Subject: Teaching robots for vocational colleges

Dear colleagues,

Our agency equips the workshops of public vocational colleges. We plan a tender for 1,000 six-axis collaborative arms a year, each on a short stand, with a camera and a small two-finger gripper. Trainees will work right beside them, eight hours a day in term.

The arm must carry 5 kg, and take 70 N at the tool face for short moves. We need 800 mm of working reach from the shoulder axis to the tool's axis. Every joint should turn through at least 280°, at up to 180°/s, and poses should repeat within 0.1 mm. The gripper handles parts 8 to 18 mm wide and grips with 30 N. Contact with a hand at the fingers must stay within 140 N, and the tool must survive such a push.

If the power fails or someone presses stop, the arm must not fall. The colleges have no service contracts, so their technicians must be able to free a joint without power and change its electronics with hand tools.

Control boxes and further tools come from other lots, so these interfaces are fixed:
- supply 48 V, 310 W at most
- tool face to ISO 9409-1-50-4-M6, with an M12 eight-pole socket beside it that gives 24 V and at least 1 A
- foot for four M8 bolts on a 132 mm circle, and two 8 mm pins opposite each other, 60 mm from the centre and at 45° to the bolts

The mounting face should stand 180 to 250 mm above the bench, on a base plate that fits within 250 x 250 mm. Two people carry the robot between rooms, so 35 kg with the stand is the limit. The workshops are dusty and get splashed: the arm needs IP54.

Without the control box we can pay 12,000 euros apiece. Dearer bids are excluded.

Kind regards,
Workshop procurement

The designer's answer:

**What the shoulder has to hold**

A stretched arm cannot be steered outward, so 800 mm of working reach needs more than 800 mm of link. I take 425 mm from shoulder to elbow, 395 mm to the wrist and 102 mm to the tool's axis: 922 mm.

- Payload at full stretch, tool pointing down: 5 kg x 9.81 x 0.922 m = 45 N m. With the arm's own weight I estimate 132 N m at J2. With the wrist tilted, the payload's centre lies up to 0.985 m out: 135 N m.
- A load of 70 N there adds 21 N x 0.985 m = 21 N m, so about 156 N m.
- J4: 70 N x 0.165 m = 12 N m, plus a few N m for the links beyond it.

The load falls steeply from shoulder to wrist, and that sets the number of drive sizes.

**Choices that shape the arm**

| Question | Taken | Alternative | Why it loses |
|---|---|---|---|
| Elbow | Forearm runs beside the upper arm | Both links in one plane | At ±140° two 80 mm tubes meet up to 40 / tan 20° = 110 mm from the axis, so both would have to be cut away there |
| Gear | Strain wave, 100:1 | Planetary with 3 arcmin of backlash | 0.8 mm of free play at 922 mm, against 0.1 mm wanted |
| Drive sizes | Two | One for each joint | More kinds of gears, motors and casting dies, each in smaller numbers |
| Housings | Castings | Milled from solid | A block of over 5 kg for each shoulder housing |
| Brake | Pin between spokes, with a slip clutch | Spring-loaded friction brake | With the same linings its magnet must pull off 190 N; the pin's magnet works against 1 N |

The upper arm stands 138 mm beside the base axis, and the forearm runs back into that axis's plane.

**Two drives, six joints**

Each T-shaped housing is the case of its own drive. Its bores narrow toward an inner web from both ends: gear and output go in from one end, motor and brake from the other.

- **Speed:** 180°/s is 30 rpm, so the motors turn at 3,000 rpm.
- **J1 and J2:** gear size 25, rated 87 N m, with a 2.4 N m motor; the drive peaks at 180 N m. At 75 % efficiency J2 needs 135 / 75 = 1.8 N m. The 135 N m are over the gear's rated torque, and only 5 N m under its 140 N m limit for average load. As the arm's own share is estimated, it has to be worked out from the pieces' masses. J1 repeats J2's housing and drive, except for the output flange.
- **J3:** 70 N x 0.560 m = 39 N m plus about 25 N m of links. The same gear does, with a 1.4 N m motor 10 mm shorter.
- **J4 to J6:** gear size 17, 24 / 54 N m, 0.5 N m motor. Three equal joints make 3,000 sets a year.

One crossed roller bearing carries each output: 60 x 90 x 13 or 40 x 65 x 10 mm. The larger gear's rigid ring is held by friction: 12 screws x 4.6 kN x 0.15 x 37.5 mm = 310 N m.

**Stopping without power**

A spring drops a 4 mm pin between the spokes of a light disc on the rotor. The disc sits between two linings and slips: 2 x 0.3 x 190 N x 21.3 mm = 2.4 N m, set to 2.3, which is 230 N m at the joint. J2 so has 1.7 times what it must hold with 5 kg. The pin's tail stands out of its solenoid, and frees the joint by hand once the cap is off.

The price is sag. With three spokes and one pin the rotor could turn up to 120° before a spoke stopped against it: 1.2° at J2, or 19 mm at the tool, and J3 would add up to 10 mm. That can pinch a hand, so the larger drives have a second pin, half a gap round from the first. It halves the sag, to 10 mm from J2 and 5 mm from J3; the wrist adds a little. J1 doesn't sag, but keeps the same parts. The force left on a hand has to be measured.

**Links and their joints**

The upper arm's waist is 84 mm across with a 5.5 mm wall. At 180 N m it sees 180,000 / 25,000 mm³ = 7 MPa. As-cast A356 yields at some 80 MPa, so it is ample there, with room for notches and fatigue.

Above the foot, links join by a spigot in a socket, an O-ring, a dowel and six headless cone-point screws. The screws' seats lie 0.2 mm off, so tightening draws the spigot home. The forearm's root carries most of J3's torque as bending; its spigot is 24 mm long, not 8, and is also bonded, which takes the O-ring's place.

J1's neck overhangs the foot's bolt circle. The M8 bolts are therefore driven from below, into nuts held in slots of the foot.

**Tool end**

The camera plate fits the ISO face, and a frame below it carries the gripper on a hollow stem. A 140 N push at the fingertips gives 140 x 87.5 mm = 12.3 N m under the stem's collar, or 130 MPa in the 10 mm stem of 42CrMo4. The hollow M8 x 1 thread above the collar is weaker, and is to be tested. Each finger hangs on one M3 screw, which can clamp with about 2.7 kN. When the tip is pushed outward, a finger of 44 mm would need 140 x 42 / 2.3 = 2.6 kN of that. The fingers are therefore 30 mm long, and need 140 x 28 / 2.3 = 1.7 kN.

**Materials and processes**

| Pieces | Material | Process, and what it asks |
|---|---|---|
| Housings, upper arm, elbow bend, forearm | aluminium A356 | gravity die casting, then machining; sand cores with broken edges |
| Output flanges, shafts, clamp rings, retainers | steel C45 | turning; the shafts' seats are ground |
| Rear bearing seats, foot, tool flange | aluminium 6061-T6 | turning and milling |
| Caps, trim rings | PC-ABS | injection moulding; notches over the hooks avoid slides |
| Brake discs, pressure washers | spring steel | laser cutting, tumbling |
| Brake pins | 16MnCr5 | turning, case hardening, grinding |
| Seam bands, cap gaskets | NBR, foam | die cutting |
| Stand | stainless steel 304 | cut, machined and welded; needs no paint |

Gears, motors, bearings, seals, encoders, solenoids, camera and gripper are bought.

**Wires through six turning joints**

Power, bus and stop line run from board to board through the hollow output shafts. Slit grommets grip them at both ends of each shaft, so the twist stays between the grommets and away from the plugs.

The wrist shaft's liner leaves only 8.4 mm. The camera's 5 mm and the gripper's 4 mm cables do not fit beside the link wires, so they and the camera's trigger cable hang outside. A clip at the tool and two straps leave loops for wrist and elbow.

**Building and opening a joint**

1. Build rotor and clutch aside, and set the slip torque.
2. Lower the rotor into the housing and close it with the rear seat.
3. Fit the gear and the output from the other end.
4. Add encoders, brake and board, and test the joint.
5. Join J2, upper arm and J3, and screw them to J1. Then fit the foot, and the links from the elbow outward, threading the wires at each step.
6. Snap on the caps.

For service the cap is prised off; the board has four screws and keyed plugs. The plug of the shaft's wires does not fit through the board's hole, so its contacts are first pushed out with a small hand tool.

**Check against the brief**

| Target | Verdict |
|---|---|
| 5 kg, eight hours a day | Motor and brake suffice: J2 needs 1.8 of 2.4 N m, and its brake holds 230 N m against 135. Its bridge needs about 14.1 A of its lasting 15 A, on an estimated load, so its heat is to be tested; J2's gear is over its rated torque at full stretch, so its life is to be worked out for the lessons' loads, and tested |
| 70 N for short moves | Can be held briefly: J2's bridge needs about 16.3 A, over its lasting 15 A and under its 19 A peak. That leaves 24 N m to accelerate with, so the moves are to be tested |
| 800 mm reach | Met: 922 mm |
| 280° per joint | Met: over a bench J2 turns 140° to either side of upright, where the elbow stays 388 - 425 x cos 40° - 55 = 7 mm above it, so the bench must be clear there. That takes a foot 102 mm tall; with one of 22 mm, 73 mm would be lacking, and some 250° left. The other joints have 320° at the elbow and 350° elsewhere; the controller sets the limits, there are no hard stops |
| 180°/s | Met by ratio, but missed when lifting 5 kg at full stretch: 135 N m x 3.14 rad/s = 424 W, over the supply's 310 W. The tool socket can take 24 x 1.5 = 36 W of that, so at most (310 - 36) x 0.75 / 135 = 1.5 rad/s, or 87°/s, is left there. Motor heat and electronics lower it, and the speed cap near people may lower it further: is that enough for you? |
| Repeats within 0.1 mm | To be tested |
| Parts 8 to 18 mm, 30 N | Met: 7 to 22 mm, 30 N |
| 140 N contact | Sensed from motor current, to be tested, but missed at full speed: 5 kg at 3.1 m/s need 5 x 3.1² / (2 x 140) = 0.17 m to stop. The control box must cap the speed near people, at a value to be measured; the fingers' M3 screws can clamp with 1.6 times what a 140 N push needs. That the whole tool survives it isn't shown: jaw guides, stem thread and the frame's M4 screws are still to be calculated and tried |
| No fall without power | Met from rest, with the sag above; pins dropping in at full speed are to be tested |
| Freed by hand, hand tools | Met, but the cap must come off first, and someone must hold the arm; J1 to J3 need both their pins pulled at once |
| 48 V, 310 W | 48 V met; 310 W holds only if the control box slows such lifts, to be tested; it must cap the arm's draw at 310 / 48 = 6.5 A, not at the 28 A now planned |
| Tool face, foot pattern | Met: four M6 on 50 mm with a 31.5 mm recess; four M8 on 132 mm, and two 8 mm pins 60 mm from the centre, at 45° to them |
| 24 V socket | Met: 1.5 A |
| Stand | Met: 220 mm high, base plate 200 mm across; it must be bolted down |
| 35 kg | Met by estimate: 28.2 kg |
| IP54 | Lip seals, O-rings and gaskets at the joints; to be tested |
| 12,000 euros | Not costed; served by two drive sizes, repeated castings and bought gears. Suppliers' prices must be added up before release |

One more weak spot: the large brakes slip at 230 N m, above the drive's 180 N m peak. The gear's momentary limit has to cover that.

I won't release the model that follows before the speed near people is set.

design.py (build123d, millimetres) builds the pieces and their assembly, and ends with product, the parts list, where each made piece names the folder of its shop programs. Its other words: bodies: what moves as one, the first standing still; joins: how the copies of a body hold; joints: a tree, each at 0 in the pose drawn; stops: copies that meet at the end of a range; couples: gears, screws, belts and cables; springs: their two ends; cables: drawn only; order: each copy with the way it comes from, and how far; show: about six seconds of the product at work; stands: false if it is held, hung or bolted down; mounted: what a wall, door or bench holds; yearly: how many are made in a year; spec: the ratings, loads, sizes and flows of such a product; drives: what moves each axis; tools: tool points with their payload; unit: two parts of one bought reducer or screw; tolerances: datums, sizes and fits that matter, by piece. Part 1 of 4:

FILE: design.py
"""Six-axis collaborative arm, 5 kg class, on a pedestal, with a camera and a two-finger gripper."""

import math
from functools import cache

from build123d import *


# ---------------------------------------------------------------- links
UPPER_ARM = 425  # J2 to J3
FOREARM = 395  # J3 to J4
TOOL_REACH = 100  # J5's axis to the face of the tool flange
SEAM = 3  # from a drive's datum to the face of the link on its output
SEAM_LINE, BAND_T = 1.5, 1  # the gap that shows between that face and the housing, and the flat band that lies in it
MOUTH_Z = SEAM_LINE - SEAM  # the housing's output end
RING_T, RING_W = 1.2, 6.5  # white ring at the top of the tool flange
SLANT = 8  # caps lean away from their neck
FOOT_TURN = -12
TOOL_TURN = -12
GRIPPER_TURN = -25  # the gripper about its stem

# ---------------------------------------------------------------- shop sizes
PITCH = {2: 0.4, 2.5: 0.45, 3: 0.5, 4: 0.7, 5: 0.8, 6: 1, 8: 1.25}
TAP_DRILL = {2: 1.6, 2.5: 2.05, 3: 2.5, 4: 3.3, 5: 4.2, 6: 5, 8: 6.8}
CLEARANCE = {2: 2.4, 2.5: 2.9, 3: 3.4, 4: 4.5, 5: 5.5, 6: 6.6, 8: 9}
HEAD = {2: 3.8, 2.5: 4.5, 3: 5.5, 4: 7, 5: 8.5, 6: 10, 8: 13}  # ISO 4762; a head is one diameter high
COUNTERBORE = {2.5: 5, 3: 6}
KEY = {2: 1.5, 2.5: 2, 3: 2.5, 4: 3, 5: 4, 6: 5, 8: 6}
FINE_PITCH = 1  # threads of the stem and the button
CODE_PITCH, CODE_RELIEF = 0.5, (0.9, 0.4)  # threads of the encoder rings; width and depth of their relief
LEAD_IN = 0.5
FIT_PLAY, PILOT_PLAY, SEAT_PLAY = 0.02, 0.07, 0.1  # off the shaft: where it carries a link or centres the gear (g6 in H7, turned to gauge), where it centres less, where it only lies in its bore
DOWEL_GRIP, DOWEL_PLAY = 0.02, 0.02  # a pressed dowel's hole is reamed this much under size, and the hole that slides over it this much over
DOWEL_ZONE, WASHER_ZONE = 0.02, 0.04  # positions of the holes for the cup's dowels, from one jig plate with hardened bushes: in flange and spacer, and in the washer
DIAMOND_PLAY, DIAMOND_LAND, DIAMOND_FLANK = 0.04, 0.25, 30  # a diamond pin's head: off its diameter, the width of its two lands in diameters, the angle of its flats
GLUE_PLAY = 0.04
SHAFT_PLAY, SHAFT_GRIP = 0.01, 0.03  # the ground output shaft in the cup, and in its flange
CORD, CRUSH, GLAND = 1, 1.4, (1.5, 0.78)  # O-rings: their cord, the chamfer that squeezes one into a socket's corner, width and depth of a groove
BEARING_GRIP = 0.012  # k5 journals, ground
CLAMP_GAP = 0.4  # under clamp ring and retainer, which bear on the output bearing's rings alone; those are sold up to 0.1 under their width
END_FLOAT = 0.1  # of the rotor between its bearings' shoulders
POINT_SUNK, POINT_OFFSET = 0.3, 0.2  # a link screw's cone lies this far under its spigot's face; its seat lies this much nearer the shoulder
POINT_PILOT, POINT_ROOM = 2, 1  # the hole in the middle of that seat, and how far it goes past the cone's apex
STRETCH = 0.015  # rubber rings are made this much under their seats, and drawn unstretched


RATIO, SPEED = 100, 180
# The brake's slip clutch: a lining on each side of the disc, a keyed washer, a wave spring, and a ring nut that sets it
LINING_T, LINING_FRICTION, PRESSURE_T, PRESSURE_FLAT = 0.5, 0.3, 0.8, 0.6
PRESSURE_TRAVEL = 2 * LINING_T  # the shaft's flats run on under the washer, which so follows the linings as they wear
WAVES, WAVE_FREE, WAVE_H, WAVE_GAP, WAVE_SLIT = 4, 3.3, 1.8, 1.6, 1  # the wave spring: its free height, its height as drawn, the gap that it presses in
NUT_T, NUT_PITCH, NUT_TRAVEL, NUT_HOLE = 2, 0.5, 0.7, 1.5  # the nut can be set this far to either side; holes for its pin spanner
BRAKE_ANGLE, BRAKE_STROKE = 100, 2
BRAKES = ("brake", "second brake")  # the wrist's drives have the first alone
BRAKE_PIN_D, BRAKE_PIN_PLAY, DISC_ROOM = 4, 0.04, 1.5  # the disc runs this far under the pin's guide
BRAKE_PIN_OUT = DISC_ROOM + BRAKE_STROKE - 0.5  # lifted, it clears the disc by 0.5
ARMATURE_D, ARMATURE_L, ARMATURE_PLAY, TAIL_D, TAIL_OUT = 6, 5, 0.2, 2, 3.5  # the pin's tail stands out of the solenoid, and frees the brake by hand
SPRING_D, SPRING_WIRE, SPRING_COILS, SPRING_FREE, SPRING_FITTED = 3, 0.25, 8, 8.7, 6.5  # 0.5 N with the pin down, 1 N with it lifted
SOLENOID_D, SOLENOID_H, SOLENOID_EARS, SOLENOID_FOOT, SOLENOID_SCREW = 13, 13, 9.5, 1.2, (2, 6)
SOLENOID_PILOT, SOLENOID_OHMS = (8, 1.5), 100  # the counterbore that centres it on the pin's guide; 48 V give 800 ampere-turns, and 1.7 N across the whole stroke
SEAT_SCREW, SEAT_N = (2.5, 16), 4
STANDOFF, STANDOFF_ANGLES, BOARD_SCREW, BOARD_T = 6, (30, 150, 240, 330), (2.5, 5), 1.6
READ_HEAD, READ_ANGLES, READ_GAP = (4, 5, 1.6), (65, 120), 0.8  # size; the motor's and the output's place; air under them
SHAFT_PLUG_ANGLE, MOTOR_ANGLE, MOTOR_PLUG_TURN = -52, -90, 45  # where the wires from the shaft lie; where the motor's leads rise, and how they turn off
GROMMET_LIP, WIRE_WAVE = 0.8, 0.75  # of the grommet in a board; how far the wires in a shaft swing aside, in pitches of their row
LINK_POLES, SMALL_PLUG = 5, (1.25, 7, 4.3)  # plugs lie flat on their boards: pitch, mated length, height
PAD_ANGLE, PAD_T = 185, 7  # the gap pad between the bridge and the rear seat, unsqueezed
CAP_WALL, TRIM_T, TRIM_CROWN, TRIM_FLAT = 2, 1.7, 0.4, 1.4  # the trim ring's wall, how far its flank bulges, and its flat top beside the cap's face
MOULD_DRAFT, RIM_LAND = 1, 0.9  # cap and ring rise steeply from their partings by this much
HOOK_N, HOOK_W, HOOK_T, HOOK_PLAY = 6, 8, 1.3, 0.1  # spring hooks under each cap, which centre it in the housing's bore; the shortest is strained by 2 %
HOOK_RIB_T, HOOK_RIB_ANGLE, RIB_DRAFT = 1.2, 25, 0.5  # a rib backs each hook, so that the long ones on the cap's high side hold like the short ones
BARB, BARB_LEAD, BARB_BACK, BARB_LAND = 0.45, 25, 15, 0.3  # how far it catches; angles of its lead-in, and of its back, which holds the gasket's push and lets go when the cap is prised up
HOOK_GROOVE = (2, 0.7)  # width and depth, turned in the housing's bore
GASKET_T, GASKET_GAP = 1, 0.7  # the hooks squeeze the foam by 30 %


class Drive:
    """One size of joint drive: the arm's (J1 to J3) or the wrist's (J4 to J6). In the shoulder's two housings the arm's has a longer motor, which lifts all behind it.
    Heights run along its axis, from a datum just inside the housing's output end toward the cap. Screws are (diameter, length)."""

    def __init__(s, name, longer=0):
        def pick(arm, wrist):
            return arm if name == "Arm" else wrist

        s.name, s.motor_name, s.longer = name, "Shoulder" if longer else name, longer
        # Link joint: a spigot in a socket, with an O-ring and a dowel that clocks it and takes torque. Six flush cone-point screws bear on the far flanks of their seats,
        # and so draw it home with 17 or 11 kN: it gapes at 360 or 160 N m, twice the drive's peak or more
        s.spigot_d, s.spigot_l = pick((90, 10), (64, 8))
        s.spigot_play, s.spigot_edge = FIT_PLAY, CRUSH
        s.link_d, s.link_n, s.link_z = pick(5, 4), 6, -s.spigot_l / 2
        s.pin, s.pin_r = pick(((4, 10), 40.5), ((3, 8), 28.5))
        s.tube_bore = pick(72, 50)
        s.pocket_d, s.pocket_x = s.spigot_d - 7, pick(35, 25)  # the neck's hollow, and how near it comes to the joint's axis
        # Output bearing with an O-ring round it, clamp ring and lip seal
        s.roller = pick((60, 90, 13), (40, 65, 10))  # bore, outside, width
        s.roller_pitch, s.roller_d = pick((74.2, 4.9), (52, 3.8))
        s.roller_z = pick(3, 2)
        s.roller_top = s.roller_z + s.roller[2]
        s.gland_z = s.roller_top - 3
        s.hub_top = s.roller_top - pick(6, 4)  # flange and retainer share the bearing's bore
        s.clamp_d, s.clamp_z = pick(106, 77), -SEAM + 0.5
        s.clamp_screw, s.clamp_n, s.clamp_r = pick(((3, 8), 12, 49), ((2.5, 8), 8, 35.2))
        s.clamp_seat = s.clamp_z + s.clamp_screw[0] + 0.2
        s.clamp_floor = s.roller_z + CLAMP_GAP
        s.seal = pick((70, 78, 5), (50, 58, 4))
        # Output flange, with a recess for the heads of the cup's screws, and its hollow shaft
        s.flange_z = -SEAM - s.spigot_l
        s.hollow_d, s.hollow_z = pick((60, -5), (44, -4.5))
        s.recess_d, s.recess_z = pick(42, 29), 0
        s.shaft_d, s.shaft_bore, s.shaft_z = pick((20, 16, 2), (12, 10, 2))
        s.liner_wall = pick(1, 0.8)
        s.retainer_d, s.retainer_t = pick((67, 2.8), (48, 2.2))
        s.retainer_screw, s.retainer_n, s.retainer_r = pick(((4, 22), 8, 25.5), ((2.5, 18), 6, 17.2))
        s.retainer_z, s.retainer_top = s.hub_top + CLAMP_GAP, s.roller_top + s.retainer_t
        # Strain wave gear, cup set of size 25 or 17; two places on the cup's screw circle take hardened dowels
        s.gear_size, s.gear_d, s.gear_w, s.gear_pitch = pick((25, 85, 10, 63.5), (17, 60, 6.5, 43.2))
        s.cup_z = s.retainer_top + CLAMP_GAP
        s.gear_z = s.cup_z + pick(21.8, 21.4)
        s.boss_d, s.boss_t, s.washer_t = pick((40, 5.5, 5), (28, 3.5, 4))
        s.washer_z = s.cup_z + s.boss_t
        s.cup_screw, s.cup_n, s.cup_r = pick(((5, 30), 8, 15), ((4, 22), 6, 10))
        s.cup_pin = pick((5, 26), (4, 18))
        s.cup_pin_z = s.washer_z + s.washer_t - s.cup_pin[1]
        s.gear_screw, s.gear_n, s.gear_r = pick(((4, 18), 12, 37.5), ((3, 12), 8, 27))
        s.web_z = s.gear_z + s.gear_w
        s.relief_d, s.relief = pick((66, 1.5), (46, 0.8))  # the web stands clear of cup and cam
        s.cam_screw, s.cam_n, s.cam_r = pick(((3, 14), 4, 14.2), ((2.5, 10), 4, 9.7))
        s.cam_top = s.web_z - 0.3
        # Rotor shaft and its bearings
        s.rotor_z, s.rotor_bore = s.cam_top - 2, pick(22, 13.5)
        s.ball = pick((35, 44, 5), (25, 32, 4))
        s.lip_d = s.ball[1] - 2  # shoulder for a bearing's outer ring
        s.front_z = s.web_z + pick(3, 2.5)
        s.web_top = s.front_z + s.ball[2]
        s.pilot, s.inner_seal = pick(((20, 27, 4), (20, 26, 4)), ((12, 18, 4), (12, 16, 3)))  # bearing and lip seal between rotor shaft and output shaft
        # Frameless motor
        s.motor_d, s.stack, s.overhang, s.motor_rim = pick((85, 13 + longer, 5.5, 2.2), (60, 10, 4.5, 1.8))
        s.gap_d, s.magnet_bore = pick((63, 51), (43, 33))
        s.stack_z = s.web_top + 1 + s.overhang
        s.magnet_z, s.magnet_l = s.stack_z - 2, s.stack + 4
        s.winding_top = s.stack_z + s.stack + s.overhang
        s.winding_r = pick(36.5, 27.2)
        # Pin brake. Its disc is a 5.5 g or 2 g ring with tapered spokes; the larger is waisted between them, so that ring and spoke spring together as they meet the pin.
        # At 3000 rpm either sees 900 to 1200 MPa, of its steel's 1400. It then slips
        s.skirt_z = s.winding_top + 1
        s.disc_t, s.disc_bore, s.disc_play = pick((1.5, 38, 0.6), (1, 28, 0.25))
        s.disc_waist, s.disc_root, s.disc_tip, s.brake_r = pick((21.5, 24, 32.5, 31.5), (16.5, 16.5, 24, 23.1))  # radii
        s.spoke_n, s.spoke_w, s.spoke_tip, s.spoke_fillet = pick((3, 6.5, 2, 5), (4, 3.2, 2.2, 3.5))
        s.brake_angles = pick((BRAKE_ANGLE, BRAKE_ANGLE - 180 / s.spoke_n), (BRAKE_ANGLE,))  # two pins stand half a gap apart, which halves the sag
        s.clutch_z = s.winding_top + pick(0.5, 1)
        s.disc_z = s.clutch_z + LINING_T
        s.disc_top = s.disc_z + s.disc_t
        s.lining_d, s.pressure_d, s.pressure_z = pick(47, 33), pick(47, 35), s.disc_top + LINING_T
        s.flat_z = s.pressure_z - PRESSURE_TRAVEL
        s.wave_t, s.wave_force = pick((0.5, 190), (0.25, 46))
        s.nut_z = s.pressure_z + PRESSURE_T + WAVE_GAP
        s.nut_thread_z = s.nut_z - NUT_TRAVEL - NUT_PITCH
        # Rear bearing seat, encoders and board
        s.room_d = pick(96, 71)
        s.seat_z = s.disc_top + DISC_ROOM
        s.seat_t = pick(11, 9.5)
        s.seat_top = s.seat_z + s.seat_t
        s.rear_z = s.seat_top - 1.2 - s.ball[2]
        s.seat_r, s.seat_hollow, s.skirt_bore = pick((45.2, 54, 67), (32.7, 39, 49.6))
        s.notch_x, s.notch_w = pick((35, 22), (26, 16))  # ways for the wires from the neck and from the motor
        s.board_z = s.seat_top + STANDOFF
        s.code_seat, s.code_z, s.code_top = s.seat_top - 1, s.seat_top + 0.5, s.board_z - READ_HEAD[2] - READ_GAP
        s.code_bore, s.code_d, s.code_thread = *pick((32, 46), (22, 32)), 3.5
        s.rotor_top, s.shaft_top = s.code_top - 1.8, s.code_top - 1
        s.pilot_z = s.rotor_top - 4 - s.pilot[2]
        s.board_d, s.board_hole, s.standoff_r = pick((90, 14, 40), (67, 9, 29.5))
        s.board_top = s.board_z + BOARD_T
        s.pad, s.pad_r = pick(((17, 28), 33), ((13, 24), 24))
        s.wire, s.wire_bend, s.plug = pick((2.4, 7.5, (3.5, 22, 7)), (1.8, 5.6, (2.5, 16, 6)))
        s.shaft_plug_r, s.riser = pick((18, 42.5), (14, 30.5))  # mouth of the shaft's plug; where the wires from the neck pass the board
        s.window_low = s.winding_top - pick(1, 4)
        # Cap and trim ring
        s.cap_d, s.cap_h, s.face_d = pick((107, 7, 92), (75, 8.5, 60))
        s.hook_z = pick(-14, -11)  # the edge that the hooks catch, from the middle of the rim
        s.hook_rib_z = s.hook_z + pick(3, 6)  # their ribs begin over the board
        # At the joint: the gear's rated torque, and what the bridge's peak current gives through it at 75 % efficiency. Motor and bridge: what they give without rest
        s.rated, s.peak = pick((87, 180), (24, 54))
        s.motor_torque, s.bridge_amps = pick((2.4 if longer else 1.4, 15), (0.5, 5.5))


SHOULDER, ARM, WRIST = Drive("Arm", longer=10), Drive("Arm"), Drive("Wrist")
# The forearm's root carries most of J3's torque: its spigot is three times as long as a wrist's, and is bonded as well as screwed
ROOT = Drive("Wrist")
ROOT.spigot_l, ROOT.spigot_play, ROOT.spigot_edge = 3 * WRIST.spigot_l, GLUE_PLAY, LEAD_IN


class Housing:
    """A T-shaped casting about z, with its neck along +x."""

    def __init__(h, drive, d, neck_z, neck_x, top, shoulder, screw_l):
        h.drive, h.d, h.link_screw = drive, d, (drive.link_d, screw_l)
        h.neck_z, h.neck_x = neck_z, neck_x  # the neck's axis above the drive's datum; its face from the joint's axis
        h.top, h.shoulder = top, shoulder  # middle of the slanted rim, and the radius with which the barrel rolls in to it
        h.neck = Plane((neck_x, 0, neck_z), x_dir=(0, 0, -1), z_dir=(1, 0, 0)).location
        h.rim = Pos(0, 0, top) * Rot(0, -SLANT, 0)
        h.window_top = neck_z + drive.pocket_d / 2 - 2


SHOULDER_HOUSING = Housing(SHOULDER, 118, 63, 72, 128, shoulder=10, screw_l=16)
ELBOW_HOUSING = Housing(ARM, 110, 58, 67, 120, shoulder=10, screw_l=12)
WRIST_HOUSING = Housing(WRIST, 80, 48, 51, 95.5, shoulder=8, screw_l=8)
NECK_FLARE = (4, 0.35)  # how far the neck spreads along the barrel: in its crotches, and on its flanks, in radii
NECK_SUNK = 0.1  # it ends this far under the barrel's skin
SLEEVE_WALL, CORE_EDGE = 4.5, 1  # between a drive and the neck's hollow; the sand cores' edges are broken

# ---------------------------------------------------------------- arm tubes
UPPER_ARM_L = UPPER_ARM - SHOULDER_HOUSING.neck_x - ELBOW_HOUSING.neck_x
UPPER_ARM_ROWS = [(0, 59), (30, 57), (95, 46), (135, 42), (210, 44), (250, 49), (UPPER_ARM_L, 55)]  # height, radius
UPPER_ARM_CORE = [(14, 52), (25, 51.5), (95, 40), (135, 36.5), (180, 36.5), (225, 39.5), (UPPER_ARM_L - 14, 46.5)]  # its hollow
COLLAR_W = 3
TUBE_WALL, TUBE_END = 5, 7  # wall and end flange of the cast tubes
BEND_REACH, BEND_SIDE = 100, 60  # the elbow bend's small end: along the forearm, and aside from J3's seam
BEND_HINGE = (68, 9.5)  # its sections fan about a line this far from J3's axis, and from its seam
BEND_RUN_OUT = 7.5  # straight at the small end
BEND_ROWS = [(0, 68, 55), (20, 64.5, 52), (40, 58.5, 47), (60, 53.5, 42.5), (80, 51, 40.5)]  # angle, middle from that line, radius
BEND_CORE = [(3.5, 0, 38), (3.5, 18, 38), (11, 38, 38), (30, 50, 38), (50, 56.5, 33.5), (70, 57.5, 26), (BEND_REACH, 57.5, 26)]  # its hollow: along the forearm, in from the seam, radius
FOREARM_L = FOREARM - BEND_REACH - WRIST_HOUSING.neck_x
FOREARM_ROWS = [(0, 40), (60, 37), (120, 36), (185, 37.5), (FOREARM_L, 40)]  # length, radius
STRAP_W, STRAP_T, STRAP_ROOM = 20, 2, 7  # cable straps; the cables lie in the room under them
ARM_STRAP_AT, ARM_STRAP_R, ARM_STRAP_TURN = 135, 42.7, -112
STRAP_TAIL, STRAP_TAIL_ANGLE = 25, 65  # the upper arm's strap has a free end
FOREARM_STRAP_AT, FOREARM_STRAP_R = 60, 38

# ---------------------------------------------------------------- pedestal and foot
PEDESTAL_H = 220
POST_D, POST_WALL = 110, 3
TOP_PLATE_D, TOP_PLATE_T, TOP_PLATE_EDGE, POST_SEAT = 168, 14, 8, 2
FLOOR_PLATE_D, FLOOR_PLATE_T, ANCHOR_R, ANCHOR_D = 200, 8, 82, 11
FOOT_D, FOOT_H, FOOT_RIM, FOOT_NECK = 149, 102, 7, 80  # its straight neck lifts J2, so that the elbow clears the bench at 140 degrees from upright
BOLT_R, BOLT, BOLT_POCKET_R = 66, (8, 25), 8.5
# J1's neck overhangs that circle, so the bolts are driven from under the top plate, into nuts that lie in slots of the pockets' floors
BOLT_SINK, FOOT_NUT = (14, 5), (13, 6.8)  # the heads' counterbore; ISO 4032, across flats and high
NUT_SLOT_W, NUT_SLOT_H, NUT_SLOT_END, NUT_SLOT_CORNER = 13.3, 3.5, 7.8, 4.5
FOOT_PIN, FOOT_PIN_R, FOOT_PIN_DEEP, FOOT_SLOT = (8, 20), 60, 10, 2  # an 8 H7 hole and an 8 slot, 60 from the middle
FOOT_HOLLOW_D, FOOT_HOLLOW_H, FOOT_BORE = 100, 88, 60
FOOT_SCREW, FOOT_SCREW_N, FOOT_SCREW_R = (4, 12), 10, 38
ARM_CABLE_D, OUTLET_H = 9, 11  # the clamp squeezes the cable by 0.8
CABLE_CLAMP, CABLE_CLAMP_R, CABLE_CLAMP_SPAN, CABLE_CLAMP_SCREW = (30, 10, 2.5), 60, 20, (3, 8)
CABLE_CLAMP_Z, ARM_CABLE_END = 0.3, 48
ARM_CABLE_Z = (CABLE_CLAMP_Z + CABLE_CLAMP[2] + OUTLET_H) / 2
EARTH_SCREW, EARTH_WASHER_T, EARTH_ANGLE, EARTH_Z = (4, 8), 0.8, 110, 4.5

# ---------------------------------------------------------------- tool flange, heights from its rim
FLANGE_L = TOOL_REACH - WRIST_HOUSING.neck_z - SEAM
FLANGE_D = 75
ISO_SPIGOT, ISO_RECESS, ISO_R, ISO_THREAD, ISO_PIN = (63, 6.5), (31.5, 6.2), 25, (6, 12.5), (6, 6)  # ISO 9409-1-50-4-M6
LIGHT_W, LIGHT_N, LIGHT_HOLE, LIGHT_Z = 6.5, 3, 2.6, -11
LIGHT_PIPE, LIGHT_PIPE_SUNK = (2.5, 12), 0.2
PANEL_Y, PANEL_Z, PANEL_H = 34, -31, 18  # flat for the type plate
TOOL_BOARD_D, TOOL_BOARD_Z, TOOL_BOARD_R = 49, -13, 21.3
TOOL_BOARD_ANGLE, TOOL_BOARD_SCREW = 30, (2.5, 6)
TOOL_ROOM_D, TOOL_ROOM_Z, PORT_PLUG = 36, -37, (1.5, 10, 5.5)
PORT_Z, PORT_SEAT = -28, 35
SOCKET_PORT, BUTTON_PORT = (16, 1.5, 15, 22), (12, FINE_PITCH, 14, 16)  # thread, pitch, length and spot face; the M12 socket of IEC 61076-2-101 mounts in M16 x 1.5
SOCKET_ANGLE, BUTTON_ANGLE = 180, 90

# ---------------------------------------------------------------- camera and gripper
PLATE_W, PLATE_BACK, PLATE_FRONT, PLATE_T = 68, 33, 72, 4
ADAPTER_PILOT, ADAPTER_BORE, TOOL_SCREW, TOOL_PIN = 20, 10, (6, 14), (6, 8)
CAMERA_D, CAMERA_H, CAMERA_Y, CAMERA_WALL, CAMERA_LID = 65, 25, -68, 2.5, 7
CAMERA_SCREW, CAMERA_SCREW_AT = (3, 8), (20, -54)
CAMERA_SLOT, PLATE_WINDOW = 16, 12  # the camera's screws lie in slots, with an opening between them
FRAME_W, FRAME_T, FRAME_L, FRAME_POST, FRAME_BAR, FRAME_CORNER = 46, 12, 117, 9, 14, 4
FRAME_SCREW = (4, 12)
STEM_HOLE = 8.2
STEM_D, STEM_L, STEM_THREAD, STEM_BORE, STEM_ENTRY, STEM_NUT, STEM_END = 10, 33, 8, 4.5, 8, (13, 4), 3
STEM_COLLAR, STEM_SLOT_PLAY = (FRAME_T, 3), 0.05  # two flats on the collar lie in a slot of the frame
STEM_FLAT, STEM_SCREW = (5.5, 0.6), (4, 5)  # width and depth of the flat on which the gripper's set screw bears
GRIPPER_CABLE_D = 4
GRIPPER = (39, 22, 24)
JAW, JAW_OUT, JAW_STROKE, JAW_GAP = (10, 6, 8), 2.5, 7.5, 1.6
RACK, RACK_LIFT = (21, 2.5, 2.5), 0.5
FINGER_W, FINGER_T, FINGER_L, FINGER_SLOT, FINGER_GAP = 15.5, 18, 30, 2, 7  # they open to 22
FINGER_LEAD, FINGER_CORNER = (1, 4), 3  # the lead-in at the tip of the gripping face, and the radius of the tip's outer edge
FINGER_SLOT_W = JAW[1] + 0.1
FINGER_SCREW, FINGER_SCREW_X, FINGER_GRIP = (3, 25), 5, 20
CAMERA_BAYS = (90, 215, 325)  # its sockets, and two vents
CLIP_D, CLIP_W, CLIP_T, CLIP_RUBBER, CLIP_BEND = 9, 9, 0.5, 1.2, 1.5  # DIN 3016 P-clip behind the frame's post; it squeezes the three cables by 0.4
CLIP_Z, CLIP_REACH, CLIP_END, CLIP_SCREW = -43, 12, 16.5, (4, 8)  # its loop under the plate; its screw and its legs' end from there
ARM_PLUG, TOOL_PLUG = (26, 70), (20, 55)  # M23 and M12 cable plugs, wired by hand once their cables are laid

# ---------------------------------------------------------------- where the axes lie
FOOT_Z = PEDESTAL_H
J1_Z = FOOT_Z + FOOT_H + SEAM
J2_Z = J1_Z + SHOULDER_HOUSING.neck_z
J3_Z = J2_Z + UPPER_ARM
ARM_X = SHOULDER_HOUSING.neck_x + SEAM + SHOULDER_HOUSING.neck_z  # 138
WRIST_STEP = WRIST_HOUSING.neck_x + SEAM + WRIST_HOUSING.neck_z  # 102, from J4 to J5 and from J5 to J6
J3_X = ARM_X - ELBOW_HOUSING.neck_z
FOREARM_SHIFT = J3_X - SEAM - BEND_SIDE  # the forearm runs aside by this much, into J1's plane


def frame(origin, z, x):
    return Plane(origin, x_dir=x, z_dir=z).location


class Joint:
    """One of the six axes: its housing's place, and the link that carries the housing and the one on the output."""

    def __init__(j, name, housing, at, case, output, travel, lay=0):
        j.name, j.housing, j.drive, j.at = name, housing, housing.drive, at
        j.case, j.output, j.travel = case, output, travel
        j.lay = lay  # which way round the row of wires lies in the output's grommet, so that it is least twisted at mid-travel
        j.neck = at * housing.neck
        j.cap = at * Pos(0, 0, housing.top)
        j.rear = at * Pos(0, 0, j.drive.longer)  # for the pieces behind the motor


J1 = Joint("J1", SHOULDER_HOUSING, Pos(0, 0, J1_Z), "shoulder", "base", (-175 + FOOT_TURN, 175 + FOOT_TURN), lay=180)
J2 = Joint("J2", SHOULDER_HOUSING, frame((ARM_X - SHOULDER_HOUSING.neck_z, 0, J2_Z), (1, 0, 0), (0, 0, 1)), "upper arm", "shoulder", (-175, 175))
J3 = Joint("J3", ELBOW_HOUSING, frame((J3_X, 0, J3_Z), (1, 0, 0), (0, 0, -1)), "upper arm", "forearm", (-250, 70), lay=180)
J4 = Joint("J4", WRIST_HOUSING, frame((WRIST_HOUSING.neck_z, -FOREARM, J3_Z), (-1, 0, 0), (0, 1, 0)), "forearm", "wrist 1", (-175, 175))
J5 = Joint("J5", WRIST_HOUSING, frame((WRIST_STEP, -FOREARM - WRIST_HOUSING.neck_z, J3_Z), (0, 1, 0), (-1, 0, 0)), "wrist 1", "wrist 2", (-265, 85))
J6 = Joint("J6", WRIST_HOUSING, frame((WRIST_STEP, -FOREARM - WRIST_STEP, J3_Z - WRIST_HOUSING.neck_z), (0, 0, 1), (0, 1, 0)), "wrist 2", "tool", (-175 - TOOL_TURN, 175 - TOOL_TURN), lay=180)
SHOULDER_JOINTS, ARM_JOINTS, WRIST_JOINTS = [J1, J2], [J1, J2, J3], [J4, J5, J6]
JOINTS = ARM_JOINTS + WRIST_JOINTS

# A socket's frame lies on its face, with z pointing out of it and x toward its pin.
BEND_INLET = frame((0, 0, 0), (0, 0, -1), (-1, 0, 0))
BEND_OUTLET = frame((BEND_REACH, 0, BEND_SIDE), (1, 0, 0), (0, 0, 1))
FOOT_AT = Pos(0, 0, FOOT_Z) * Rot(0, 0, FOOT_TURN)
FOOT_SOCKET = Pos(0, 0, FOOT_H) * Rot(0, 0, -90)
BEND_AT = frame((J3_X - SEAM, 0, J3_Z), (-1, 0, 0), (0, -1, 0))
FOREARM_AT = BEND_AT * BEND_OUTLET
TOOL_AT = J6.at * Pos(0, 0, -SEAM) * Rot(0, 0, TOOL_TURN - 90)
PLATE_AT = TOOL_AT * Pos(0, 0, -FLANGE_L - PLATE_T)
STEM_AT = PLATE_AT * Pos(0, 0, -FRAME_L)
GRIPPER_ON_STEM = Pos(0, 0, -STEM_L - GRIPPER[2]) * Rot(0, 0, GRIPPER_TURN)
GRIPPER_AT = STEM_AT * GRIPPER_ON_STEM
for joint, socket in zip(JOINTS, (FOOT_AT * FOOT_SOCKET, J1.neck, BEND_AT * BEND_INLET, J5.neck, J6.neck, TOOL_AT)):
    joint.out = socket * Pos(0, 0, SEAM)  # the output's frame, clocked to the socket that takes it
ARM_SOCKETS = [J1.neck, J2.neck, J3.neck, BEND_AT * BEND_INLET]
WRIST_SOCKETS = [FOREARM_AT, J4.neck, J5.neck, J6.neck, TOOL_AT]
ARM_STRAP_PLACE = Pos(ARM_X, 0, J2_Z + SHOULDER_HOUSING.neck_x + ARM_STRAP_AT) * Rot(0, 0, ARM_STRAP_TURN)
FOREARM_STRAP_PLACE = FOREARM_AT * Pos(FOREARM_SHIFT * FOREARM_STRAP_AT / FOREARM_L, 0, FOREARM_STRAP_AT) * Rot(0, 0, 90)
JAW_PLACES = [GRIPPER_AT * Rot(0, 0, turn) for turn in (0, 180)]
FINGER_PLACES = [place * Pos(FINGER_GAP / 2, 0, FINGER_SLOT - JAW_OUT) for place in JAW_PLACES]
ARM_PLUG_AT = frame((-125, 50, ARM_PLUG[0] / 2), (-1, -1, 0), (0, 0, 1))
TOOL_PLUGS_AT = [frame((-70, y, TOOL_PLUG[0] / 2), (-1, 0, 0), (0, 0, 1)) for y in (-175, -200, -150)]

UP = (Align.CENTER, Align.CENTER, Align.MIN)
DOWN = (Align.CENTER, Align.CENTER, Align.MAX)
FLIP = Rot(180, 0, 0)


# ---------------------------------------------------------------- features
def outline(corners):
    """The points of a half section from its corners (radius, height); a third number chamfers that corner."""
    points = []
    for before, corner, after in zip(corners[-1:] + corners[:-1], corners, corners[1:] + corners[:1]):
        here = Vector(*corner[:2])
        if len(corner) == 2:
            points.append(here)
        else:
            points += [here + (Vector(*other[:2]) - here).normalized() * corner[2] for other in (before, after)]
    return [(p.X, p.Y) for p in points]


def half_section(corners):
    with BuildSketch(Plane.XZ) as section:
        Polygon(*outline(corners), align=None)
    return section.sketch


def sleeve_section(bore, d, z0, z1, edge=None):
    return [(r, z, edge) if edge else (r, z) for r, z in ((bore / 2, z0), (d / 2, z0), (d / 2, z1), (bore / 2, z1))]


def ring(bore, d, z0, z1, edge=None):
    with BuildPart() as part:
        revolve(half_section(sleeve_section(bore, d, z0, z1, edge)), Axis.Z)
    return part.part


def circle_of(r, n, z=0, start=0, up=True):
    """Places on a bolt circle; their z points out of the work, up or down."""
    return [Rot(0, 0, start + 360 * k / n) * Pos(r, 0, z) * (Location() if up else FLIP) for k in range(n)]


def at_angles(r, angles, z):
    return [Rot(0, 0, angle) * Pos(r, 0, z) for angle in angles]


def spokes(r, n, z, start=0):
    """Places round a cylinder; their z points outward."""
    return [Rot(0, 0, start + 360 * k / n) * Pos(r, 0, z) * Rot(0, 90, 0) for k in range(n)]


def drilled(places, d, depth, above=0):
    with Locations(*[place * Pos(0, 0, above) for place in places]):
        Cylinder(d / 2, depth + above, align=DOWN, mode=Mode.SUBTRACT)


def tap_depth(screw, grip):
    """The thread for a screw that clamps this thickness: it runs 1.5 pitches past the tip."""
    return math.ceil(2 * (screw[1] - grip + 1.5 * PITCH[screw[0]])) / 2


def drill_depth(d, thread):
    return thread + math.ceil(4 * PITCH[d]) / 2


def tapped(places, d, thread, above=0):
    drilled(places, d, thread, above)
    drilled(places, TAP_DRILL[d], drill_depth(d, thread))


def link_screws(s, r, lift=0):
    """The radial screws of a link joint, at this radius, in its socket's frame."""
    return spokes(r, s.link_n, s.link_z + lift, 180 / s.link_n)


def link_seats(s):
    return link_screws(s, s.spigot_d / 2, POINT_OFFSET)


def seat_radius(s):
    """Of a 90 degree seat at its mouth, and so its depth too."""
    return s.link_d / 2 + POINT_SUNK + POINT_OFFSET


def link_pin(s):
    return Pos(s.pin_r, 0, -s.spigot_l)


def pin_depth(pin):
    return pin[1] / 2 + 1


def socket_section(s):
    r = s.spigot_d / 2
    return [(0, -s.spigot_l), (r, -s.spigot_l), (r, -LEAD_IN), (r + LEAD_IN, 0), (0, 0)]


def socket_holes(s, d, at):
    """Threads for the link screws, through the socket's wall, and the hole for the dowel."""
    drilled([at * place for place in link_screws(s, d / 2)], s.link_d, (d - s.spigot_d) / 2 + 1, above=1)
    drilled([at * link_pin(s)], s.pin[0], pin_depth(s.pin))


def link_socket(s, d, at):
    """The end of a casting, bored for the next link's spigot."""
    revolve(at * half_section(socket_section(s)), Axis(at), mode=Mode.SUBTRACT)
    socket_holes(s, d, at)


def spigot_holes(s, at):
    """Seats for the points of the link screws, and for the dowel."""
    r, pilot = seat_radius(s), POINT_PILOT / 2
    with Locations(*[at * place for place in link_seats(s)]):
        Cone(pilot, r, r - pilot, align=DOWN, mode=Mode.SUBTRACT)
        Cylinder(pilot, r + POINT_ROOM, align=DOWN, mode=Mode.SUBTRACT)
    drilled([at * link_pin(s) * FLIP], s.pin[0], s.pin[1] / 2)


# ---------------------------------------------------------------- housings
def neck_blend(h):
    """The neck, from its face to where it has flowed into the barrel: tight in the crotches, broad on the flanks. Each quarter is one patch, on the poles of a quarter circle."""
    r, (crotch, flank), k = h.d / 2, NECK_FLARE, 2 - math.sqrt(2)
    quarter, weights = [(1, 0), (1, k), (k, 1), (0, 1)], [1, 1 - k / 3, 1 - k / 3, 1]
    face = [(h.neck_x, r * c, r * s) for c, s in quarter]
    corner = [(max(r * s, 2 * crotch), (r - NECK_SUNK / 2) * c, r * s) for c, s in quarter]
    foot = [((r - NECK_SUNK) * s, (r - NECK_SUNK) * c, r * s + lift) for (c, s), lift in zip(quarter, (0, flank * r, crotch, crotch))]
    root = [(-r / 10, r / 2 * c, r / 2 * s) for c, s in quarter]

    def round_about(*rows):
        return [Face.make_bezier_surface([[(x, side * y, h.neck_z + up * z) for x, y, z in row] for row in rows], [weights] * len(rows)) for side in (1, -1) for up in (1, -1)]

    walls = round_about(face, corner, foot) + round_about(foot, root)
    ends = [Face(Wire(Shell(walls).edges().filter_by(lambda edge: abs(edge.center().X - row[0][0]) < 0.01))) for row in (face, root)]
    return Solid(Shell(walls + ends)).fix()


def barrel(h):
    """Its slanted end rolls in from the barrel's oval section to a round rim as wide as the cap."""
    r, oval = h.d / 2, 1 / math.cos(math.radians(SLANT)) - 1
    roll = math.acos(1 - (r - h.drive.cap_d / 2) / h.shoulder)

    def level(share):
        drop, wide = h.shoulder * (math.sin(roll) - math.sin(share * roll)), r - h.shoulder * (1 - math.cos(share * roll))
        return Face(Wire([Edge.make_ellipse(wide * (1 + oval * (1 - share)), wide, Plane(Pos(0, 0, -drop) * h.rim * Rot(0, 0, 180)))]))

    with BuildPart() as part:
        with Locations((0, 0, MOUTH_Z)):
            Cylinder(r, h.top + r, rotation=(0, 0, 180), align=UP)
        split(bisect_by=Plane(level(0)), keep=Keep.BOTTOM)
        loft([level(k / 3) for k in range(4)])
    return part.part


@cache
def housing_skin(h):
    with BuildPart() as skin:
        add(barrel(h))
        add(neck_blend(h))
    return skin.part


def housing_bore(h):
    """The machined inside, from the output end up: clamp ring, output bearing, rigid ring, web, front bearing, stator, rear seat."""
    s = h.drive
    steps = [(s.clamp_d, s.clamp_floor), (s.roller[1], s.roller_top), (s.gear_d, s.web_z), (s.relief_d, s.web_z + s.relief), (s.lip_d, s.front_z),
             (s.ball[1], s.web_top), (s.motor_d - 2 * s.motor_rim + 2, s.stack_z), (s.motor_d + GLUE_PLAY, s.seat_z), (s.room_d, h.top + h.d / 4)]
    led_in = {(s.roller[1], s.clamp_floor), (s.gear_d, s.roller_top), (s.ball[1], s.web_top), (s.motor_d + GLUE_PLAY, s.seat_z)}
    corners, low = [(0, MOUTH_Z)], MOUTH_Z
    for d, high in steps:
        corners += [(d / 2, z, LEAD_IN) if (d, z) in led_in else (d / 2, z) for z in (low, high)]
        low = high
    return corners + [(0, low)]


@cache
def neck_hollow(h):
    """The cored room behind the neck's socket, and the window through which the wires reach the board."""
    s = h.drive
    low, step = h.neck_z - s.pin_r + s.pin[0], s.winding_top - 1
    gear, room = s.gear_d / 2 + SLEEVE_WALL + 1, s.room_d / 2 + SLEEVE_WALL - 1
    with BuildPart() as hollow:
        with BuildSketch(Plane.YZ.offset(h.neck_x)):
            with Locations((0, h.neck_z)):
                Circle(s.pocket_d / 2)
            with Locations((0, low)):  # leaves metal for the clocking pin
                Rectangle(h.d, h.d, align=(Align.CENTER, Align.MAX), mode=Mode.SUBTRACT)
        extrude(amount=s.pocket_x - h.neck_x)
        revolve(half_section([(0, 0), (gear, 0), (gear, step - 4), (room, step), (room, h.top), (0, h.top)]), Axis.Z, mode=Mode.SUBTRACT)
        chamfer(hollow.edges().filter_by(lambda edge: edge.center().X < h.neck_x - 1), CORE_EDGE)
        with BuildSketch(Plane.YZ.offset(s.motor_d / 2 - 5)):
            with Locations((0, s.window_low)):
                RectangleRounded(s.notch_w, h.window_top - s.window_low, 3, align=(Align.CENTER, Align.MIN))
        extrude(amount=room + 6 - s.motor_d / 2)
    return hollow.part


def clamp_screws(s, z):
    return circle_of(s.clamp_r, s.clamp_n, z, 180 / s.clamp_n, up=False)


def gear_screws(s, z):
    return circle_of(s.gear_r, s.gear_n, z, 180 / s.gear_n, up=False)


def gear_pin(s, z):
    """The seat centres the rigid ring, the screws carry its torque, and one diamond pin clocks it. The place's x points away from the joint's axis."""
    return Rot(0, 0, 90) * Pos(s.gear_r, 0, z) * FLIP


def seat_screws(s, z):
    return circle_of(s.seat_r, SEAT_N, z, 45)


def hook_groove(h):
    """Its diameter, and the heights of its two flanks."""
    s, (wide, deep) = h.drive, HOOK_GROOVE
    return s.room_d + 2 * deep, h.top + s.hook_z - wide, h.top + s.hook_z


@cache
def housing(h):
    s = h.drive
    with BuildPart() as part:
        add(housing_skin(h))
        link_socket(s, h.d, h.neck)
        revolve(half_section(housing_bore(h)), Axis.Z, mode=Mode.SUBTRACT)
        add(ring(s.gear_d, s.roller[1] + 2 * GLAND[1], s.gland_z, s.gland_z + GLAND[0]), mode=Mode.SUBTRACT)
        add(ring(s.motor_d, *hook_groove(h)), mode=Mode.SUBTRACT)
        add(neck_hollow(h), mode=Mode.SUBTRACT)
        tapped(clamp_screws(s, s.clamp_floor), s.clamp_screw[0], tap_depth(s.clamp_screw, s.clamp_floor - s.clamp_seat))
        drilled(gear_screws(s, s.web_z), s.gear_screw[0], s.web_top - s.web_z)
        drilled([gear_pin(s, s.web_z)], s.pin[0] - DOWEL_GRIP, s.web_top - s.web_z)
        tapped(seat_screws(s, s.seat_z), SEAT_SCREW[0], tap_depth(SEAT_SCREW, s.seat_t))
    return part.part


def make_shoulder_housing():
    return housing(SHOULDER_HOUSING)


def make_elbow_housing():
    return housing(ELBOW_HOUSING)


def make_wrist_housing():
    return housing(WRIST_HOUSING)


# ---------------------------------------------------------------- caps; their origin is the middle of the housing's rim
CAP_BASE = Pos(0, 0, GASKET_GAP) * Rot(0, -SLANT, 0)
TAPER = math.tan(math.radians(MOULD_DRAFT))


def land(r):
    """Foot and top of a rim's land, which keeps its draft on the low side too."""
    return (r, 0), (r - RIM_LAND * math.tan(math.radians(SLANT + MOULD_DRAFT)), RIM_LAND)


def cap_flank(s):
    """The land and the cone on which the trim ring is glued, from foot to top."""
    return *land(s.cap_d / 2 - TRIM_T), (s.face_d / 2 - TRIM_FLAT / 2, s.cap_h)


def hook_places():
    return circle_of(0, HOOK_N, start=180 / HOOK_N)


def hook_sizes(s):
    """Radii of a hook's face and of its barb's crest; heights of the barb's root, its crest and its tip."""
    face, crest = s.room_d / 2 - HOOK_PLAY, s.room_d / 2 + BARB
    back, lead = (math.tan(math.radians(angle)) for angle in (BARB_BACK, BARB_LEAD))
    high = s.hook_z - BARB * back
    return face, crest, high + (crest - face) * back, high, high - BARB_LAND - (crest - face) / lead


@cache
def hook(s):
    """One that lies on +x, and reaches up through the cap. The back of its barb bears on the edge of the housing's groove."""
    (face, crest, root, high, tip), top = hook_sizes(s), 2 * s.cap_h
    lean = (top - tip) * TAPER
    with BuildPart() as part:
        revolve(half_section([(face - HOOK_T, tip), (face, tip), (crest, high - BARB_LAND), (crest, high), (face, root), (face - lean, top), (face - HOOK_T - lean, top)]), Axis.Z)
        with BuildSketch(Plane.YZ):
            Polygon((-HOOK_W / 2, tip), (HOOK_W / 2, tip), (HOOK_W / 2 + lean, top), (-HOOK_W / 2 - lean, top), align=None)
        extrude(amount=s.room_d, mode=Mode.INTERSECT)
    return part.part


@cache
def hook_rib(s):
    """The gusset behind a hook that lies on +x."""
    (face, crest, root, high, tip), top = hook_sizes(s), 2 * s.cap_h
    foot, half = s.hook_rib_z, HOOK_RIB_T / 2
    back, middle = face - HOOK_T - (foot - tip) * TAPER, face - HOOK_T / 2
    deep, lean = ((top - foot) * math.tan(math.radians(angle)) for angle in (HOOK_RIB_ANGLE, RIB_DRAFT))
    with BuildPart() as part:
        revolve(half_section([(back, foot), (middle, foot), (middle, top), (back - deep, top)]), Axis.Z)
        with BuildSketch(Plane.YZ):
            Polygon((-half, foot), (half, foot), (half + lean, top), (-half - lean, top), align=None)
        extrude(amount=s.room_d, mode=Mode.INTERSECT)
    return part.part


@cache
def hook_notch(s, reach):
    """The room over a barb, out to this radius. It notches the cap's rim, under the trim ring, so that the mould needs no slides."""
    (face, crest, root, high, tip), top = hook_sizes(s), 2 * s.cap_h
    lean, half = (top - tip) * TAPER, HOOK_W / 2 + 1
    with BuildPart() as part:
        revolve(half_section([(crest, high), (reach, high), (reach + 3 * lean, top), (face - lean, top), (face, root)]), Axis.Z)
        with BuildSketch(Plane.YZ):
            Polygon((-half, tip), (half, tip), (half + 3 * lean, top), (-half - 3 * lean, top), align=None)
        extrude(amount=s.room_d, mode=Mode.INTERSECT)
    return part.part


@cache
def cap_room(s):
    (foot, _), _, (top, _) = cap_flank(s)
    r, high = foot - CAP_WALL, s.cap_h - CAP_WALL
    with BuildPart() as room:
        revolve(CAP_BASE * half_section([(0, 0), (r, 0), (r - (foot - top) * high / (s.cap_h - RIM_LAND), high), (0, high)]), Axis(CAP_BASE))
    return room.part

@cache
def cap(s):
    body = CAP_BASE * half_section([(0, 0), *cap_flank(s), (0, s.cap_h)])
    above = CAP_BASE * half_section([*cap_flank(s), (0, s.cap_h), (0, s.cap_d), (s.cap_d, s.cap_d), (s.cap_d, 0)])
    with BuildPart() as part:
        revolve(body, Axis(CAP_BASE))
        add(cap_room(s), mode=Mode.SUBTRACT)
        with Locations(*hook_places()):
            add(hook(s))
            add(hook_rib(s))
            add(hook_notch(s, s.cap_d / 2 + 4), mode=Mode.SUBTRACT)
        revolve(above, Axis(CAP_BASE), mode=Mode.SUBTRACT)
    return part.part


@cache
def trim_ring(s):
    """It runs unbroken round the cap, closes the notches over the hooks, and presses the gasket all round."""
    (foot, low), high = land(s.cap_d / 2), (s.face_d / 2 + TRIM_FLAT / 2, s.cap_h)
    with BuildPart() as part:
        with BuildSketch(Plane(CAP_BASE * Plane.XZ.location)):
            with BuildLine():
                Polyline(high, *reversed(cap_flank(s)), foot, low)
                SagittaArc(low, high, -TRIM_CROWN)
            make_face()
        revolve(axis=Axis(CAP_BASE))
    return part.part


@cache
def gasket(s):
    """The cap's hooks centre it."""
    with BuildPart() as part:
        with BuildSketch():
            Circle(s.cap_d / 2)
            Circle(s.room_d / 2, mode=Mode.SUBTRACT)
        extrude(amount=GASKET_T)
    return part.part


def make_arm_cap():
    return cap(ARM)


def make_wrist_cap():
    return cap(WRIST)


def make_arm_trim_ring():
    return trim_ring(ARM)


def make_wrist_trim_ring():
    return trim_ring(WRIST)


def make_arm_gasket():
    return gasket(ARM)


def make_wrist_gasket():
    return gasket(WRIST)


# ---------------------------------------------------------------- bands and rings at the seams
def seam_band(h):
    return ring(h.drive.clamp_d, h.d, MOUTH_Z - BAND_T, MOUTH_Z)


def make_shoulder_seam_band():
    return seam_band(SHOULDER_HOUSING)


def make_elbow_seam_band():
    return seam_band(ELBOW_HOUSING)


def make_wrist_seam_band():
    return seam_band(WRIST_HOUSING)


def make_wrist_gap_ring():
    return ring(round((WRIST_HOUSING.d - 2 * RING_T) * (1 - STRETCH) - 0.1, 1), WRIST_HOUSING.d, -RING_W, 0)


def make_collar():
    return ring(SHOULDER_HOUSING.d - 2 * RING_T, SHOULDER_HOUSING.d, 0, COLLAR_W)


# ---------------------------------------------------------------- upper arm, elbow bend and forearm
UPPER_ARM_ENDS = [Location(), frame((0, 0, UPPER_ARM_L), (0, 0, -1), (1, 0, 0))]  # the sockets that its spigots enter
FOREARM_ENDS = [Location(), frame((FOREARM_SHIFT, 0, FOREARM_L), (0, 0, -1), (-1, 0, 0))]
FOREARM_LINKS = [ROOT, WRIST]


def spigot_section(s):
    r = (s.spigot_d - s.spigot_play) / 2
    return [(0, -s.spigot_l), (r, -s.spigot_l, s.spigot_edge), (r, 0), (0, 0)]


def discs(rows):
    """Round sections for a loft, from (plane, radius)."""
    return [Face(Wire.make_circle(r, plane)) for plane, r in rows]


@cache
def upper_arm_skin():
    with BuildPart() as skin:
        loft(discs([(Plane.XY.offset(z), r) for z, r in UPPER_ARM_ROWS]))
    return skin.part


@cache
def upper_arm_hollow(past=0):
    """Straight through the waist, and flared toward both end flanges. It runs this far past the spigots."""
    bore, reach, rows = ARM.tube_bore / 2, ARM.spigot_l + past, [(r, z) for z, r in UPPER_ARM_CORE]

    def flange(r):
        return [(0, -reach), (bore, -reach), (bore, TUBE_END - 1, 2), (r - 6, TUBE_END)]

    with BuildPart() as hollow:
        revolve(half_section([*flange(rows[0][0]), *rows, *[(r, UPPER_ARM_L - z, *edge) for r, z, *edge in reversed(flange(rows[-1][0]))]]), Axis.Z)
    return hollow.part


def make_upper_arm():
    with BuildPart() as part:
        add(upper_arm_skin())
        add(ring(SHOULDER_HOUSING.d - 2 * RING_T, SHOULDER_HOUSING.d + 2, 0, COLLAR_W), mode=Mode.SUBTRACT)  # seat of the collar
        for end in UPPER_ARM_ENDS:
            revolve(end * half_section(spigot_section(ARM)), Axis(end))
        add(upper_arm_hollow(), mode=Mode.SUBTRACT)
        for end in UPPER_ARM_ENDS:
            spigot_holes(ARM, end)
    return part.part


def forearm_plane(z):
    return Plane((FOREARM_SHIFT * min(max(z / FOREARM_L, 0), 1), 0, z), x_dir=(1, 0, 0), z_dir=(0, 0, 1))


@cache
def forearm_skin():
    with BuildPart() as skin:
        loft(discs([(forearm_plane(z), r) for z, r in FOREARM_ROWS]))
    return skin.part


@cache
def forearm_hollow(past=0):
    rows = [(z, r - TUBE_WALL) for z, r in FOREARM_ROWS]
    rows = [(2 * TUBE_END, rows[0][1] - 1), *rows[1:-1], (FOREARM_L - 2 * TUBE_END, rows[-1][1] - 1)]
    bore = WRIST.tube_bore / 2
    with BuildPart() as hollow:
        loft(discs([(forearm_plane(z), r) for z, r in rows]))
        for end, s, (z, r) in zip(FOREARM_ENDS, FOREARM_LINKS, (rows[0], rows[-1])):
            flare = Plane(forearm_plane(z).origin, x_dir=Plane(end).x_dir, z_dir=Plane(end).z_dir)
            loft(discs([(Plane(end).offset(-s.spigot_l - past), bore), (Plane(end).offset(TUBE_END - 4), bore), (flare, r)]), ruled=True)
    return hollow.part


def make_forearm():
    with BuildPart() as part:
        add(forearm_skin())
        for end, s in zip(FOREARM_ENDS, FOREARM_LINKS):
            revolve(end * half_section(spigot_section(s)), Axis(end))
        add(forearm_hollow(), mode=Mode.SUBTRACT)
        for end, s in zip(FOREARM_ENDS, FOREARM_LINKS):
            spigot_holes(s, end)
    return part.part


def bend_sections():
    """The elbow bend's sections: z runs in from J3's seam, x along the forearm."""
    rows = []
    for angle, middle, r in BEND_ROWS:
        c, s = math.cos(math.radians(angle)), math.sin(math.radians(angle))
        rows.append((Plane((BEND_HINGE[0] - middle * c, 0, BEND_HINGE[1] + middle * s), x_dir=(c, 0, -s), z_dir=(s, 0, c)), r))
    return rows + [(Plane((BEND_REACH - BEND_RUN_OUT, 0, BEND_SIDE), x_dir=(0, 0, -1), z_dir=(1, 0, 0)), WRIST_HOUSING.d / 2)]


@cache
def bend_skin():
    rows = bend_sections()
    (inlet, large), (outlet, small) = rows[0], rows[-1]
    with BuildPart() as skin:
        loft(discs([(inlet.offset(-BEND_HINGE[1]), large), *rows, (outlet.offset(BEND_RUN_OUT), small)]))
    return skin.part


@cache
def bend_hollow():
    """A chain of cones, mitred where two of them touch the same ball. At both ends it lies off the middle, which leaves metal for the clocking pins.
    It turns only behind the floor of J3's socket, so that the flange and its O-ring are seated all round."""
    balls = [(Vector(x, 0, z), r) for x, z, r in BEND_CORE]
    legs = [(start, r, (end - start).normalized(), math.asin((r - next_r) / (end - start).length)) for (start, r), (end, next_r) in zip(balls, balls[1:])]
    cuts = [Plane.XY]
    for (_, _, came, narrowed), (middle, r, way, taper) in zip(legs, legs[1:]):
        across = came / math.cos(narrowed) + way / math.cos(taper)
        cuts.append(Plane(middle, z_dir=across).offset(r * (math.tan(narrowed) + math.tan(taper)) / across.length))
    cuts.append(Plane.YZ.offset(BEND_REACH - ROOT.spigot_l + 2))
    with BuildPart() as hollow:
        for (start, r, way, taper), first, last in zip(legs, cuts, cuts[1:]):
            at = frame(start, way, (0, 1, 0)) * Rot(0, 0, 90)
            with BuildPart():
                revolve(at * half_section([(0, -r), *[((r - z * math.sin(taper)) / math.cos(taper), z) for z in (-r, 1.5 * r)], (0, 1.5 * r)]), Axis(at))
                split(bisect_by=first, keep=Keep.TOP)
                split(bisect_by=last, keep=Keep.BOTTOM)
    return hollow.part


def make_elbow_bend():
    with BuildPart() as part:
        add(bend_skin())
        link_socket(ARM, ELBOW_HOUSING.d, BEND_INLET)
        link_socket(ROOT, WRIST_HOUSING.d, BEND_OUTLET)
        add(bend_hollow(), mode=Mode.SUBTRACT)
    return part.part


def strap(r, tail=0):
    """Webbing drawn round a tube, and round the cables that lie along it toward +x."""
    with BuildPart() as part:
        with BuildSketch(Plane.XY.offset(-STRAP_W / 2)):
            for more, mode in ((STRAP_T, Mode.ADD), (0, Mode.SUBTRACT)):
                big, small = r + more, 0.7 * r + more
                far = r + STRAP_ROOM - 0.7 * r
                c = (big - small) / far
                s = math.sqrt(1 - c * c)
                with BuildLine():
                    ThreePointArc((big * c, big * s), (-big, 0), (big * c, -big * s))
                    Line((big * c, -big * s), (far + small * c, -small * s))
                    ThreePointArc((far + small * c, -small * s), (far + small, 0), (far + small * c, small * s))
                    Line((far + small * c, small * s), (big * c, big * s))
                make_face(mode=mode)
            if tail:
                with Locations(Rot(0, 0, STRAP_TAIL_ANGLE) * Pos(r + STRAP_T, 0)):
                    Rectangle(STRAP_T, tail, align=(Align.CENTER, Align.MIN))
        extrude(amount=STRAP_W)
    return part.part


def make_upper_arm_strap():
    return strap(ARM_STRAP_R, STRAP_TAIL)


def make_forearm_strap():
    return strap(FOREARM_STRAP_R)


# ---------------------------------------------------------------- pedestal and foot
def foot_bolts(z, up=True):
    return circle_of(BOLT_R, 4, z, 45, up)


def foot_pins(z, up=True):
    return circle_of(FOOT_PIN_R, 2, z, up=up)


def foot_screws(z, turn=90):
    return circle_of(FOOT_SCREW_R, FOOT_SCREW_N, z, 180 / FOOT_SCREW_N - turn, up=False)


def cable_clamp_screws(z):
    return [Pos(x, CABLE_CLAMP_R, z) * FLIP for x in (-CABLE_CLAMP_SPAN / 2, CABLE_CLAMP_SPAN / 2)]


def make_floor_plate():
    with BuildPart() as part:
        with BuildSketch():
            Circle(FLOOR_PLATE_D / 2)
            Circle(POST_D / 2 - POST_WALL - 2, mode=Mode.SUBTRACT)
            with PolarLocations(ANCHOR_R, 4, 45):
                Circle(ANCHOR_D / 2, mode=Mode.SUBTRACT)
        extrude(amount=FLOOR_PLATE_T)
    return part.part


POST_L = PEDESTAL_H - FLOOR_PLATE_T - TOP_PLATE_T + POST_SEAT


def make_post():
    return ring(POST_D - 2 * POST_WALL, POST_D, 0, POST_L)


def top_plate_section():
    r, bore, seat = TOP_PLATE_D / 2, POST_D / 2 - POST_WALL - 4, POST_D / 2 + 0.3
    return [(bore, POST_SEAT - TOP_PLATE_T), (seat, POST_SEAT - TOP_PLATE_T), (seat, -TOP_PLATE_T), (r, -TOP_PLATE_T, 1), (r, 0, TOP_PLATE_EDGE), (bore, 0, LEAD_IN)]


def make_top_plate():
    with BuildPart() as part:
        revolve(half_section(top_plate_section()), Axis.Z)
        drilled(foot_bolts(0), CLEARANCE[BOLT[0]], TOP_PLATE_T)
        drilled(foot_bolts(-TOP_PLATE_T, up=False), *BOLT_SINK)
        drilled(foot_pins(0), FOOT_PIN[0], FOOT_PIN[1] - FOOT_PIN_DEEP + 1)
    return part.part


def foot_section():
    floor = FOOT_H - ARM.spigot_l
    return [(FOOT_BORE / 2, FOOT_HOLLOW_H, LEAD_IN), (FOOT_HOLLOW_D / 2, FOOT_HOLLOW_H), (FOOT_HOLLOW_D / 2, 0, LEAD_IN), (FOOT_D / 2, 0, LEAD_IN), (FOOT_D / 2, FOOT_RIM),
            (SHOULDER_HOUSING.d / 2, FOOT_H - FOOT_NECK), (SHOULDER_HOUSING.d / 2, FOOT_H), (ARM.spigot_d / 2, FOOT_H, LEAD_IN), (ARM.spigot_d / 2, floor), (FOOT_BORE / 2, floor)]


EARTH_SEAT = spokes(FOOT_D / 2, 1, EARTH_Z, EARTH_ANGLE)


def bolt_pocket():
    """The V-shaped pocket of a bolt that lies on +x."""
    with BuildSketch() as pocket:
        with Locations(Pos(BOLT_R - BOLT_POCKET_R * math.sqrt(2), 0) * Rot(0, 0, -45)):
            RectangleRounded(32, 32, BOLT_POCKET_R, align=(Align.MIN, Align.MIN))
    return pocket.sketch
